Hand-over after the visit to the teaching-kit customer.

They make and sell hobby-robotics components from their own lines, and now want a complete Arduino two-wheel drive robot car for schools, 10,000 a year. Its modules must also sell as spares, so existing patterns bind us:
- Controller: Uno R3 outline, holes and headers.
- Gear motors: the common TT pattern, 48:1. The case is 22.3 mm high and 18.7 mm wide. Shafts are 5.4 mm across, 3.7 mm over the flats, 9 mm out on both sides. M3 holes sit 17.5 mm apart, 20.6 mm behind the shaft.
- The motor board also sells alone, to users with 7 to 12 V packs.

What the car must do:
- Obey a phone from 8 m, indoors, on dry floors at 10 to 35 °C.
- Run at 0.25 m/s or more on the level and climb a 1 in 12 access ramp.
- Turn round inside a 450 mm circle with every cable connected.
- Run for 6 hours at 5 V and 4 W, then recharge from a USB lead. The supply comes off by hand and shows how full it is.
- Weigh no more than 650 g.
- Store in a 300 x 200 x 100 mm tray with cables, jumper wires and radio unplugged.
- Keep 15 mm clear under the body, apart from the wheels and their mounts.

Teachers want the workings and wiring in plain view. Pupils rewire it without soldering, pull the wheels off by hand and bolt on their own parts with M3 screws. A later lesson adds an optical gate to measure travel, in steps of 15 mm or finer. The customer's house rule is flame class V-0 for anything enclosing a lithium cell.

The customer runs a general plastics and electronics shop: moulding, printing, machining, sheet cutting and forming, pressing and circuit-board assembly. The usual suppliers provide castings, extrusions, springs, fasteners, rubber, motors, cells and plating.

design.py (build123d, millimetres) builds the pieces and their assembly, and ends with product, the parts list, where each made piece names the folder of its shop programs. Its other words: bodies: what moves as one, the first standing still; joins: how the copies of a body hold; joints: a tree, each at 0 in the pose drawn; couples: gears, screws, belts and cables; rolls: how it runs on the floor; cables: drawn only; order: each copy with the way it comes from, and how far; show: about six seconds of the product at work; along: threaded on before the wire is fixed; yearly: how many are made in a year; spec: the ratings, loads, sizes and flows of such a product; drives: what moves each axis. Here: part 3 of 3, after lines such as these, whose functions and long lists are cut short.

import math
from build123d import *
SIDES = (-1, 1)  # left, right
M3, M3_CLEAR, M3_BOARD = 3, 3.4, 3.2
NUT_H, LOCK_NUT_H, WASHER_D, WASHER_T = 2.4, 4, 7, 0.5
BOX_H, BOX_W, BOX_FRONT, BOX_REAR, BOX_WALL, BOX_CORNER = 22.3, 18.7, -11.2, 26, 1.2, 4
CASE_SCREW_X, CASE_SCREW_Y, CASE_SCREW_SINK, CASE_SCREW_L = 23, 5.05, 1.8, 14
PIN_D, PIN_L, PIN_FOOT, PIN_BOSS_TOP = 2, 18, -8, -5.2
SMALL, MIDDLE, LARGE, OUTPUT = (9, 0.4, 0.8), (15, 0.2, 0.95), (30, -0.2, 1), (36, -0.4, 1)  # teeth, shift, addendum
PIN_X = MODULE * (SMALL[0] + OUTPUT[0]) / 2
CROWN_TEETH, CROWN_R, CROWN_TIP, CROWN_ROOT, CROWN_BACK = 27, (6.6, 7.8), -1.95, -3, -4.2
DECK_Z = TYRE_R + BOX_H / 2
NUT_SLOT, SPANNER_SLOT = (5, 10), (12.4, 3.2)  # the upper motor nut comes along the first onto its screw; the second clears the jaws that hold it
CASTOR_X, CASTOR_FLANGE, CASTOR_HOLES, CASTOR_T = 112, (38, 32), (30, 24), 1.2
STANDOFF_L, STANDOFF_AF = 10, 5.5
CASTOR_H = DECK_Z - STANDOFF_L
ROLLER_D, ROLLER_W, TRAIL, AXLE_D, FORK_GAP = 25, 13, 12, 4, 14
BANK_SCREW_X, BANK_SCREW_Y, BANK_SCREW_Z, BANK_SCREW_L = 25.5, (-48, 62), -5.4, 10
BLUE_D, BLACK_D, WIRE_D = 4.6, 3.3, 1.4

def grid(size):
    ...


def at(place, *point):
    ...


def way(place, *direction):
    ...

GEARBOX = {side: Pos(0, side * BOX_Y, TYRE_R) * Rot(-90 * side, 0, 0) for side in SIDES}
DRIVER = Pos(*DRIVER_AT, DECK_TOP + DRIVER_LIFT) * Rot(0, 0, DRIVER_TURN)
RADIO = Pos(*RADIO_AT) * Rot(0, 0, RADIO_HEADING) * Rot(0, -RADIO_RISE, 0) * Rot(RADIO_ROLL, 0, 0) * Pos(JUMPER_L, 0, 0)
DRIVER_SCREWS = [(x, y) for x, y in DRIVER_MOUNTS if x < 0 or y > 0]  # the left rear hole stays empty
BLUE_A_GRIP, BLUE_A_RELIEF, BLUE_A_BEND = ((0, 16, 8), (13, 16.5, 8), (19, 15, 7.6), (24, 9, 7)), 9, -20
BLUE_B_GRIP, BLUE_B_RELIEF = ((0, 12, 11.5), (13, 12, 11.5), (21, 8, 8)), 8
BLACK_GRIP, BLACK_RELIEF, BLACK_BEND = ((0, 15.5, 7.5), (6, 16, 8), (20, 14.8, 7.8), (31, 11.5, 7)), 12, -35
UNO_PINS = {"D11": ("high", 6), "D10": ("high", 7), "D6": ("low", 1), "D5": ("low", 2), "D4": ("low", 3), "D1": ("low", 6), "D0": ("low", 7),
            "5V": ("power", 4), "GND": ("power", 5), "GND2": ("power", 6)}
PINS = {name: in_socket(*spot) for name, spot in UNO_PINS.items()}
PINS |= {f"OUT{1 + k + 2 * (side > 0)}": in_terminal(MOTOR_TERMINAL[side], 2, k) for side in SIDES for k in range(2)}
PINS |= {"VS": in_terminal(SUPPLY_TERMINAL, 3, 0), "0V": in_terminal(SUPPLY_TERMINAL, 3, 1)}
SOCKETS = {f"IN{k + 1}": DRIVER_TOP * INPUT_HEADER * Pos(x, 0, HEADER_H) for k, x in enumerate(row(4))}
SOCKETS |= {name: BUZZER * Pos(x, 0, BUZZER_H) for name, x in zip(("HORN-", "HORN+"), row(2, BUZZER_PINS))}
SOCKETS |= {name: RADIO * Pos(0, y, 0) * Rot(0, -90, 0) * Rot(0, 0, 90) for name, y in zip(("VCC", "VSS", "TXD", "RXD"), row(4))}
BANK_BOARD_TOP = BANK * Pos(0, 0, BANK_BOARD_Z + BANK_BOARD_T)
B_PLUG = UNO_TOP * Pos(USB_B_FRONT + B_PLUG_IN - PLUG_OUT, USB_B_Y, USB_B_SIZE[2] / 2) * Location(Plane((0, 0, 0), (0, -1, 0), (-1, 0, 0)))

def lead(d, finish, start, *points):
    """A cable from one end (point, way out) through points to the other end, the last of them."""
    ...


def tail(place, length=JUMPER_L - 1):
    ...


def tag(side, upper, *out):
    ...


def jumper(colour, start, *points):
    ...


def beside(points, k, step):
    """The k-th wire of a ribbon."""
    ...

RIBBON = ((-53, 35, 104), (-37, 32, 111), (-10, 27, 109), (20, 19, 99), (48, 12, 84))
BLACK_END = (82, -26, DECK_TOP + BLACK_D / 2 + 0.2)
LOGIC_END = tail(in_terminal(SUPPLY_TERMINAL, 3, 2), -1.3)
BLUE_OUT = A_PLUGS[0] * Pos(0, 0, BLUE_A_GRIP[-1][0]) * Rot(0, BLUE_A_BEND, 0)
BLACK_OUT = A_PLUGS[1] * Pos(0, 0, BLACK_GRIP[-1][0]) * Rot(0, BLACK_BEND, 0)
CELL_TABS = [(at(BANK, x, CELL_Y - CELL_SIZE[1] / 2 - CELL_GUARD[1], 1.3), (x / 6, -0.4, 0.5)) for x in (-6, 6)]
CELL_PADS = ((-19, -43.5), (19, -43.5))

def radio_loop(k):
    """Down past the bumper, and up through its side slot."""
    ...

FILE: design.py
# Rails: the cell (3.7 V, 8 Ah) feeds the bank board through its own protection and a 6 A fuse; the board gives 5 V, 2.1 A in all, to two ports,
#   for which it draws 3.9 A from a cell at 3.0 V. The cell's leads are soldered in last, once the board lies on its bosses, the black one first.
#   Port 1, blue cable: 5 V, 0.15 A to the controller, and from its 5V pin to the radio (40 mA). A supply in the controller's jack switches this inlet off.
#   Port 2, black cable: 5 V, 1.1 A with both motors stalled. Its red core forks to the driver's VS (motors) and +5V (logic, 40 mA); the black one goes to 0V.
# Right motor: bridge A (OUT1, OUT2), from D11 and D10. Left motor: bridge B (OUT3, OUT4), from D6 and D5. Each sees about 3 V.
# Radio: TXD to D0, RXD to D1, which a divider on the controller holds to 3.3 V. Buzzer: D4 and ground. The discs have no sensors. There is no stop button: the black plug is pulled.
# The grounds of controller and driver meet in the bank. The driver's regulator link stays open; with a pack of 7 to 12 V in place of the black cable, a shunt closes it.
CABLES = [
    lead(BLUE_D, "#3f74c4 plastic", tail(BLUE_OUT, BLUE_A_RELIEF), (98, -127, 55), (83, -142, 51), (61, -155, 46), (44, -157, 43), (23, -147, 41), (-6, -130, 42), (-36, -111, 47),
         (-54, -95, 55), (-84, -78, 69), (-120, -64, 85), (-154, -52, 93), (-181, -30, 84), (-180, -9, 72), (-152, 1, 63), tail(B_PLUG, BLUE_B_GRIP[-1][0] + BLUE_B_RELIEF)),
    lead(BLACK_D, "black plastic", tail(BLACK_OUT, BLACK_RELIEF), (117, -128, 55), (101, -116, 51), (88, -99, 50), (82, -74, 49), (82, -53, 49), (BLACK_END, (0, -1, 0))),
    jumper("red", ((81.4, *BLACK_END[1:]), (0, 1, 0)), (86, -15.5, 48.5), (85.5, -10, 54.5), "VS"),
    jumper("red", ((82, *BLACK_END[1:]), (0, 1, 0)), (83, -13, 48.5), (82, -2, 49.5), (77, 1.5, 55), LOGIC_END),
    jumper("black", ((82.6, *BLACK_END[1:]), (0, 1, 0)), (85, -15, 50), (85.5, -6, 55), "0V"),
    jumper("orange", "D11", (-59, 36, 92), *beside(RIBBON, 0, (0, 1.1, 1)), "IN1"),
    jumper("yellow", "D10", (-57, 36.5, 92), *beside(RIBBON, 1, (0, 1.1, 1)), "IN2"),
    jumper("#1f8a70", "D6", (-50, 38, 90), *beside(RIBBON, -1, (0, 1.1, 1)), "IN3"),
    jumper("#1f62b8", "D5", (-48, 38.5, 89), *beside(RIBBON, -2, (0, 1.1, 1)), "IN4"),
    jumper("white", "D4", (-30, 38, 102), (-29, 35, 122), (-40, 28, 133), (-48, 20, 125), (-42, 14, 110), (-22, 9, 98), (-6, 5.5, 84), "HORN+"),
    jumper("#6b4a36", "GND2", (-52, -11, 97), (-50, -10, 123), (-37, -8, 137), (-16, -5, 144), (-1, -3, 138), (4, -1, 117), (0, 0, 92), "HORN-"),
    jumper("#3550b0", "5V", (-49, -14, 97), (-50, -21, 106), *radio_loop(0), "VCC"),
    jumper("#7a4a8c", "GND", (-46, -13, 98), (-48, -19, 108), *radio_loop(1), "VSS"),
    jumper("#a9a9b2", "D0", (-39, 33, 87), (-47, 15, 97), (-54, -6, 100), *radio_loop(2), "TXD"),
    jumper("white", "D1", (-41, 33, 89), (-48.5, 15, 99), (-55.5, -5, 101.5), *radio_loop(3), "RXD"),
    jumper("red", "OUT1", (49, -43, 56), (35, -44, 56), (22, -29, 55), (16, -9, 54), (20, 12, 53), (35, 33, 52), (46, 42.5, 50.5), (47.5, 45.5, DECK_Z + 1), tag(1, True, 0, 0, 1)),
    jumper("#6b4a36", "OUT2", (54, -45, 54), (39, -52, 53), (21, -46, 53), (9, -29, 52), (8, -8, 50.5), (18, 18, 52), (40, 34, 49.5), (58, 39.5, 50.5), (62, 40, DECK_Z + 1), (60, 45, 32), (53, 50, 27), tag(1, False, 0.5, 1, 0)),
    jumper("red", "OUT4", (55, 41, 55.5), (70, 46, 52), (83, 42, 49), (87.5, 25, 48.5), (87.5, 4, 48), (76, -20, 50), (66, -35.5, 52.5), (61.5, -40.5, DECK_Z + 0.5), (62, -46.5, 32.5), (53, -53, 25.5), tag(-1, False, 0, -1, -0.4)),
    jumper("#6b4a36", "OUT3", (60, 41, 55), (74, 42, 51), (84, 34, 48.5), (86, 20, 48), (84, 0, 48), (72, -18, 49), (58, -36, 52), (49.5, -43, 50.5), (47, -45, DECK_Z + 1), tag(-1, True, 0, 0, 1)),
    *[lead(WIRE_D, f"{colour} plastic", start, (at(BANK_BOARD_TOP, *pad), (0, 0, 1))) for colour, start, pad in zip(("red", "black"), CELL_TABS, CELL_PADS)],
]


# ---- The product
def made(folder, material, finish):
    return {"folder": folder, "material": material, "finish": finish}


def bought(name, material, finish, grams, **more):
    return {"bought": name, "material": material, "finish": finish, "grams": grams, **more}


def copies(name, count):
    return [f"{name}-{k + 1}" for k in range(count)]


def put(names, direction, travel):
    return {"put": names.split(", ") if isinstance(names, str) else names, "from": list(direction), "travel": travel}


MOTOR_130 = "small brushed DC motor 130, 6 V, 9600 rpm, 1 A stalled, knurled 2 mm shaft"
CASTOR_25 = "swivel castor, top plate 38 x 32, 25 x 13 nylon, 10 kg"
HC_06 = "Bluetooth serial module HC-06, 3.6 to 6 V, 40 mA, in a sleeve"
POUCH = "lithium pouch cell 116090, 3.7 V, 8 Ah, with protection board and thermistor"
DC_005 = "barrel jack DC-005, 5.5 x 2.1, 24 V 2.5 A"
L298 = "dual H-bridge chip L298N, Multiwatt 15, 2 A"
BLUE_CABLE, BLACK_CABLE = "USB cable, A plug to B plug, 0.5 m, 5 V 2 A", "USB cable, A plug to open ends, 0.2 m, 5 V 2 A"
TERMINAL_2, TERMINAL_3 = (f"terminal block, {poles} poles, pcb 5.00 mm, 300 V, 10 A" for poles in (2, 3))
YELLOW, WHITE, BLACK, BLUE = "#e9d21c plastic", "white plastic", "black plastic", "#1f5fc8 plastic"
NAMES = {-1: "left", 1: "right"}
ABOVE, BELOW, FORWARD = (0, 0, 1), (0, 0, -1), (0, -1, 0)
NUT_RUN = NUT_SLOT[1] - LOCK_NUT_H - 0.3
PIN_SEATS = [{"power": "Socket strip 8-1", "low": "Socket strip 8-2", "high": "Socket strip 10-1"}[name] for name, _ in UNO_PINS.values()]
PIN_SEATS += 2 * ["Motor terminal clamps-1"] + 2 * ["Motor terminal clamps-2"] + 2 * ["Supply terminal clamps-1"]
SOCKET_SEATS = 4 * ["Input header-1"] + 2 * ["Buzzer-1"] + 4 * ["Radio chips-1"]
ON_CONTROLLER = ["USB B socket-1", "Jack contacts-1", *copies("Socket strip 8", 2), "Socket strip 6-1", "Socket strip 10-1", "ICSP header-1"]
ON_DRIVER = ["Bridge leads-1", *copies("Motor terminal clamps", 2), "Supply terminal clamps-1", "Input header-1", *copies("Link header", 2), "Regulator header-1", *copies("Capacitor", 2)]
ON_BANK = [*copies("USB A socket", 2), "Charging socket-1"]
RADIO_PARTS = ["Radio carrier-1", "Radio module-1", "Radio aerial-1", "Radio chips-1", "Radio sleeve-1"]

bodies, joints, couples, joins, order = {"chassis": ["Deck-1"]}, [], [], [], [{"put": ["Deck-1"]}]
for n, side in enumerate(SIDES, 1):
    hand, out, back = NAMES[side], (0, side, 0), (0, -side, 0)
    pair = lambda name: [f"{name}-{2 * n - 1}", f"{name}-{2 * n}"]
    own = lambda *names: [f"{name}-{n}" for name in names]
    for name, parts, x, axis in (("wheel", own("Output gear", "Shaft core", "Inner shaft", "Encoder disc", "Rim", "Tyre"), 0, FORWARD), ("third gear", own("Third gear"), PIN_X, FORWARD),
                                 ("second gear", own("Second gear"), 0, FORWARD), ("crown gear", own("Crown gear"), PIN_X, FORWARD),
                                 ("rotor", own("Motor rotor", "Motor winding", "Motor pinion"), BOX_REAR, (1, 0, 0))):
        bodies[f"{hand} {name}"] = parts
        joints.append({"name": f"{hand} {name}", "type": "hinge", "on": "chassis", "moves": f"{hand} {name}", "at": at(GEARBOX[side], x, 0, 0), "axis": axis})
    for follows, drive, ratio, between in (("third gear", "wheel", -OUTPUT[0] / SMALL[0], own("Third gear", "Output gear")),
                                           ("second gear", "third gear", -LARGE[0] / MIDDLE[0], own("Second gear", "Third gear")),
                                           ("crown gear", "second gear", -LARGE[0] / MIDDLE[0], own("Crown gear", "Second gear")),
                                           ("rotor", "crown gear", -side * CROWN_TEETH / SMALL[0], own("Motor pinion", "Crown gear"))):
        couples.append({"follows": f"{hand} {follows}", "drive": f"{hand} {drive}", "ratio": ratio, "between": between})
    # The pin is shut in between base and lid. Tyre and strap are stretched into place, and the knurls of core and motor shaft are drawn plain
    joins += [[*own(a, b), how] for a, b, how in (("Shaft core", "Inner shaft", "press"), ("Shaft core", "Output gear", "press"),
                                                  ("Motor pinion", "Motor rotor", "press"), ("Encoder disc", "Inner shaft", "press"), ("Rim", "Output gear", "press"),
                                                  ("Tyre", "Rim", "snap"), ("Motor strap", "Gearbox base", "snap"), ("Motor strap", "Gearbox lid", "snap"))]
    motor = own("Motor can", "Motor end cap", "Motor brushes", "Motor magnets", "Motor bushes", "Motor rotor", "Motor winding")
    order += [
        {"group": f"{hand} motor", "steps": [{"put": motor}, put(own("Motor pinion"), (-1, 0, 0), 10)]},
        {"group": f"{hand} gear motor", "steps": [
            {"put": own("Gearbox base")}, put(own("Gear pin"), out, 25), put(own("Inner shaft"), out, 35), put(own("Shaft core"), out, 30), put(own("Crown gear"), out, 25),
            put(own("Second gear"), out, 25), put([f"@{hand} motor"], out, 25), put(own("Third gear"), out, 20), put(own("Output gear"), out, 20), put(own("Gearbox lid"), out, 25),
            put(pair("Gearbox screw"), out, 15), put(own("Motor strap"), (1, 0, 0), 30), put(own("Encoder disc"), back, 12)]},
        # The tabs hang by their heads and guide the gear motor up; the screws then carry it, which frees a gripper to hold each nut by its flats from below
        put(pair("Motor tab"), ABOVE, 32), put([f"@{hand} gear motor"], BELOW, 30), put(pair("Motor screw"), out, 35),
        *[{"put": [name], "path": [[0, -side * NUT_RUN, 0], [0, 0, -30]]} for name in pair("Motor nut")],
    ]
joins += [[part, board, "solder"] for parts, board in ((ON_CONTROLLER, "Controller board-1"), (ON_DRIVER, "Driver board-1"), (ON_BANK, "Bank board-1")) for part in parts]
# The terminals' screws clamp their pins, and sockets, shunts and USB ports hold by sprung contacts; all are drawn as a tight seat
joins += [[end, seat, "press"] for end, seat in zip(copies("Jumper pin", len(PINS)) + copies("Jumper socket", len(SOCKETS)), PIN_SEATS + SOCKET_SEATS)]
joins += [[f"Shunt-{k}", f"Link header-{k}", "press"] for k in (1, 2)]
# Each half of a pad is stuck on, and the halves part by hand to take the bank off; they are drawn as one
joins += [[pad, other, "glue"] for pad in copies("Bank pad", 2) for other in ("Deck-1", "Bank bottom-1")]
joins += [["Cell tape-1", other, "glue"] for other in ("Bank bottom-1", "Cell-1")] + [[strip, "Bank top-1", "glue"] for strip in copies("Cell foam", 2)]
joins += [["Light guide-1", "Bank top-1", "glue"], ["Buzzer-1", "Deck-1", "glue"],
          ["Blue A plug-1", "USB A socket-1", "press"], ["Black A plug-1", "USB A socket-2", "press"], ["Blue B plug-1", "USB B socket-1", "press"]]
order += [
    {"group": "castor", "steps": [{"put": ["Castor flange-1", "Castor balls-1", "Castor fork-1", "Castor roller-1"]}, put(copies("Standoff", 4), ABOVE, 10),
                                  *[{"put": [name], "path": [[0, 0, -6], [0, 2 * y, 0]]} for name, (_, y) in zip(copies("Castor washer", 4), grid(CASTOR_HOLES))],
                                  put(copies("Castor screw", 4), BELOW, 10)]},
    put(["@castor"], BELOW, 20), put(copies("Deck washer", 4), ABOVE, 5), put(copies("Deck screw", 4), ABOVE, 10),
    {"group": "controller", "steps": [{"put": ["Controller board-1"]}, put(["Barrel jack-1", *ON_CONTROLLER], ABOVE, 10)]},
    put(copies("Controller spacer", 3), ABOVE, 10), put(["@controller"], ABOVE, 20), put(copies("Controller screw", 3), ABOVE, 20), put(copies("Controller washer", 3), BELOW, 10), put(copies("Controller nut", 3), BELOW, 10),
    {"group": "bridge", "steps": [{"put": ["Heat sink-1"]}, put("Bridge chip-1, Bridge leads-1", way(DRIVER, 1, 0, 0), 15),
                                  put("Sink washer-1", way(DRIVER, 1, 0, 0), 10), put("Sink screw-1", way(DRIVER, 1, 0, 0), 10)]},
    {"group": "driver", "steps": [
        {"put": ["Driver board-1"]}, put(copies("Capacitor", 2), ABOVE, 10), put("Input header-1", ABOVE, 10), put([*copies("Link header", 2), "Regulator header-1"], ABOVE, 10),
        *[put([f"{name}-{k}", f"{name} clamps-{k}"], ABOVE, 10) for name, k in (("Motor terminal", 1), ("Motor terminal", 2), ("Supply terminal", 1))],
        put(["@bridge"], ABOVE, 20), put(copies("Shunt", 2), ABOVE, 10)]},
    put(copies("Driver spacer", len(DRIVER_SCREWS)), ABOVE, 10), put(["@driver"], ABOVE, 20), put(copies("Driver screw", len(DRIVER_SCREWS)), ABOVE, 30),
    put(copies("Driver washer", len(DRIVER_SCREWS)), BELOW, 8), put(copies("Driver nut", len(DRIVER_SCREWS)), BELOW, 8),
    put("Buzzer-1", ABOVE, 15),
    *[put([end], way(place, 0, 0, 1), 10) for end, place in zip(copies("Jumper pin", len(PINS)), PINS.values())],
    *[put([end], ABOVE, 10) for end in copies("Jumper socket", len(SOCKETS))[:6]],
    {"group": "radio", "steps": [{"put": RADIO_PARTS}, *[put([end], way(RADIO, -1, 0, 0), 10) for end in copies("Jumper socket", len(SOCKETS))[6:]]]},
    {"group": "bank board", "steps": [{"put": ["Bank board-1"]}, put(ON_BANK, ABOVE, 10), put("Port panel-1", (0, -1, 0), 10)]},
    {"group": "bank lid", "steps": [{"put": ["Bank top-1"]}, put("Light guide-1", ABOVE, 15), put(copies("Cell foam", 2), BELOW, 15)]},
    {"group": "bank", "steps": [{"put": ["Bank bottom-1"]}, put("Cell tape-1", ABOVE, 15), put("Cell-1", ABOVE, 15), put(["@bank board"], ABOVE, 15), put(["@bank lid"], ABOVE, 20),
                                put(copies("Bank screw", 4), BELOW, 12)]},
    put(copies("Bank pad", 2), ABOVE, 10), put(["@bank"], ABOVE, 25),
    put("Blue A plug-1, Blue A grip-1", (0, -1, 0), 15), put("Black A plug-1, Black A grip-1", (0, -1, 0), 15), put("Blue B plug-1, Blue B grip-1", way(B_PLUG, 0, 0, 1), 15),
]
for n, side in enumerate(SIDES, 1):
    order += [{"group": f"{NAMES[side]} road wheel", "steps": [{"put": [f"Rim-{n}"]}, put([f"Tyre-{n}"], (0, side, 0), 30)]}, put([f"@{NAMES[side]} road wheel"], (0, side, 0), 30)]
order.append(put(["@radio"], ABOVE, 20))  # it hangs on its four stiff leads, which pass up through a slot of the deck

product = {
    "name": "Arduino two-wheel drive robot car",
    "yearly": 10000,
    "pieces": {
        "Deck": made("deck", "acrylic", "clear"),
        "Motor tab": made("motor_tab", "acrylic", "clear"),
        "Gearbox base": made("gearbox_base", "ABS", "clear"),
        "Gearbox lid": made("gearbox_lid", "ABS", "clear"),
        "Motor strap": made("motor_strap", "TPU", "clear"),
        "Motor pinion": made("motor_pinion", "acetal (POM)", WHITE),
        "Crown gear": made("crown_gear", "PA6", WHITE),
        "Second gear": made("second_gear", "acetal (POM)", WHITE),
        "Third gear": made("third_gear", "PA6", WHITE),
        "Output gear": made("output_gear", "acetal (POM)", WHITE),
        "Inner shaft": made("inner_shaft", "acetal (POM)", WHITE),
        "Shaft core": made("shaft_core", "cold-heading steel C10C", "nickel"),
        "Encoder disc": made("encoder_disc", "ABS", BLACK),
        "Rim": made("rim", "ABS", YELLOW),
        "Tyre": made("tyre", "rubber NR", "black rubber"),
        "Controller board": made("controller_board", "FR4", "#1b3a86 plastic"),
        "Driver board": made("driver_board", "FR4", "#c0281e plastic"),
        "Heat sink": made("heat_sink", "aluminium 6063-T6", "black anodised"),
        "Bank top": made("bank_top", "PC-ABS V0", "#2d2e33 plastic"),
        "Bank bottom": made("bank_bottom", "PC-ABS V0", "#2d2e33 plastic"),
        "Port panel": made("port_panel", "PC-ABS V0", "#a9a6a4 plastic"),
        "Light guide": made("light_guide", "polycarbonate V0", "clear"),
        "Bank board": made("bank_board", "FR4", "#1b3a86 plastic"),
        "Gear pin": {"bought": f"ISO2338 {PIN_D}x{PIN_L}"},
        "Motor screw": {"bought": "ISO7045 M3x30"},
        "Controller screw": {"bought": "ISO7045 M3x16"},
        "Driver screw": {"bought": "ISO7045 M3x14"},
        "Deck screw": {"bought": "ISO7045 M3x8"},
        **{name: {"bought": "ISO7045 M3x6"} for name in ("Castor screw", "Sink screw")},
        **{name: {"bought": "DIN137 M3"} for name in ("Deck washer", "Castor washer", "Sink washer")},
        **{name: {"bought": "ISO7089 M3"} for name in ("Controller washer", "Driver washer")},
        **{name: {"bought": "ISO10511 M3"} for name in ("Motor nut", "Controller nut", "Driver nut")},

        "Gearbox screw": {"bought": f"TAPPING 2x{CASE_SCREW_L}"},
        "Bank screw": {"bought": f"TAPPING 2x{BANK_SCREW_L}"},
        "Standoff": bought("brass pillar M3 x 10, hexagonal, tapped through", "brass", "brass", 1.76,
                           threads=[{"male": False, "d": M3, "pitch": 0.5, "from": [0, 0, z], "to": [0, 0, STANDOFF_L / 2]} for z in (0, STANDOFF_L)]),
        "Controller spacer": bought("round spacer M3 x 6, bore 3.2, outside 6, nylon", "nylon", "clear", 0.14),
        "Driver spacer": bought("round spacer M3 x 4, bore 3.2, outside 6, nylon", "nylon", "clear", 0.09),
        "Motor can": bought(MOTOR_130, "steel", "zinc steel", 5.5),
        "Motor end cap": bought(MOTOR_130, "nylon", "#e4e0d2 plastic", 0.8),
        "Motor brushes": bought(MOTOR_130, "phosphor bronze", "copper", 0.2),
        "Motor magnets": bought(MOTOR_130, "ferrite", "dark grey paint", 4.2),
        "Motor bushes": bought(MOTOR_130, "sintered bronze", "brass", 0.4),
        "Motor rotor": bought(MOTOR_130, "steel", "steel", 4),
        "Motor winding": bought(MOTOR_130, "copper", "copper", 2),
        "Castor flange": bought(CASTOR_25, "steel", "zinc steel", 13),
        "Castor balls": bought(CASTOR_25, "steel", "steel", 1.5),
        "Castor fork": bought(CASTOR_25, "steel", "zinc steel", 15),
        "Castor roller": bought(CASTOR_25, "nylon", WHITE, 5),
        "USB B socket": bought("USB type B socket, for boards, 5 V 1.5 A", "brass", "nickel", 3.5),
        "Barrel jack": bought(DC_005, "PBT", BLACK, 0.9),
        "Jack contacts": bought(DC_005, "brass", "tin", 0.5),
        **{f"Socket strip {count}": bought(f"shield socket strip, {count} ways at 2.54 mm, 3 A", "PBT", BLACK, 0.08 * count) for count in (6, 8, 10)},
        "Bridge chip": bought(L298, "epoxy", BLACK, 1.2),
        "Bridge leads": bought(L298, "copper", "tin", 4.5),
        "Motor terminal": bought(TERMINAL_2, "PA66", BLUE, 0.5),
        "Motor terminal clamps": bought(TERMINAL_2, "brass", "tin", 1.2),
        "Supply terminal": bought(TERMINAL_3, "PA66", BLUE, 0.8),
        "Supply terminal clamps": bought(TERMINAL_3, "brass", "tin", 1.8),
        "ICSP header": bought("pin header, male 2x3, 2.54 mm pitch", "brass", BLACK, 0.37),
        "Input header": bought("pin header, male 1x4, 2.54 mm pitch", "brass", BLACK, 0.25),
        "Link header": bought("pin header, male 1x2, 2.54 mm pitch", "brass", BLACK, 0.12),
        "Regulator header": bought("pin header, male 1x2, 2.00 mm pitch", "brass", BLACK, 0.07),
        "Shunt": bought("header shunt, 2.54 mm pitch", "brass", BLACK, 0.1),
        "Capacitor": bought("electrolytic capacitor 220 uF 35 V, 8 x 10.2, surface mount", "aluminium", "aluminium", 0.9),
        "Buzzer": bought("active buzzer 12 x 9.5, 5 V 25 mA", "PBT", BLACK, 1.6),
        "Radio carrier": bought(HC_06, "FR4", "#2a7fb8 paint", 1.5),
        "Radio module": bought(HC_06, "FR4", "#2f7d5a paint", 0.7),
        "Radio aerial": bought(HC_06, "copper", "brass", 0.02),
        "Radio chips": bought(HC_06, "epoxy", BLACK, 0.6),
        "Radio sleeve": bought(HC_06, "PVC", "clear", 0.5),
        "Jumper pin": bought("jumper wire end, male crimp terminal in a 2.54 mm housing, 3 A", "brass", BLACK, 0.15),
        "Jumper socket": bought("jumper wire end, female crimp terminal in a 2.54 mm housing, 3 A", "brass", BLACK, 0.15),
        "Bank pad": bought("self-adhesive hook-and-loop pad 30 x 20, both halves, 4 thick", "nylon", "dark grey plastic", 0.6),
        "Cell": bought(POUCH, "cell in aluminium foil", "aluminium", 140),
        "Cell tape": bought("double-sided stretch-release adhesive tape 50 x 80 x 0.2", "acrylic adhesive", WHITE, 0.8),
        "Cell foam": bought("self-adhesive foam strip 6 x 80 x 2", "foam", "dark grey plastic", 0.08),
        "USB A socket": bought("USB type A socket, for boards, 5 V 2.5 A", "brass", "nickel", 1.8),
        "Charging socket": bought("USB micro-B socket, for boards, 5 V 2 A", "stainless steel 304", "nickel", 0.25),
        "Blue A plug": bought(BLUE_CABLE, "steel", "nickel", 1.5),
        "Blue A grip": bought(BLUE_CABLE, "PVC", "#4a86c4 plastic", 5),
        # The B end is the other end of the same blue cable
        "Blue B plug": bought(BLUE_CABLE + ", B end", "steel", "nickel", 1.8),
        "Blue B grip": bought(BLUE_CABLE + ", B end", "PVC", "#4a86c4 plastic", 4),
        "Black A plug": bought(BLACK_CABLE, "steel", "nickel", 1.5),
        "Black A grip": bought(BLACK_CABLE, "PVC", BLACK, 5.5),
    },
    "bodies": bodies | {"castor fork": ["Castor fork-1"], "castor roller": ["Castor roller-1"]},
    "joins": joins,
    "joints": joints + [
        {"name": "castor swivel", "type": "hinge", "on": "chassis", "moves": "castor fork", "at": [CASTOR_X, 0, CASTOR_H], "axis": [0, 0, 1]},
        {"name": "castor roller", "type": "hinge", "on": "castor fork", "moves": "castor roller", "at": [CASTOR_X + TRAIL, 0, ROLLER_D / 2], "axis": FORWARD},
    ],
    "couples": couples,
    # at the 3 V that the bridge leaves: 100 rpm and 0.04 N m stalled; both double at the motor's 6 V
    "drives": [{"joint": f"{NAMES[side]} wheel", "by": [f"Motor can-{n}", f"Motor rotor-{n}"], "rated": 0.02, "peak": 0.04, "speed": 600, "brake": False} for n, side in enumerate(SIDES, 1)],
    "rolls": {"along": [-1, 0, 0], "wheels": [["left wheel", "Tyre-1"], ["right wheel", "Tyre-2"], ["castor roller", "Castor roller-1"]]},
    "cables": CABLES,
    "order": order,
    "show": [
        {"light": True, "seconds": 0.5},
        {"move": {"roll": 300}, "seconds": 2, "steady": True},
        {"move": {"left wheel": -180, "right wheel": 180, "castor swivel": 85}, "seconds": 1.5},
        {"move": {"left wheel": 0, "right wheel": 0, "castor swivel": 180}, "seconds": 1},
        {"move": {"roll": 0}, "seconds": 1.5},
    ],
    "spec": {"grams": 550, "volts": 5, "watts": 4, "run_hours": 6},
}
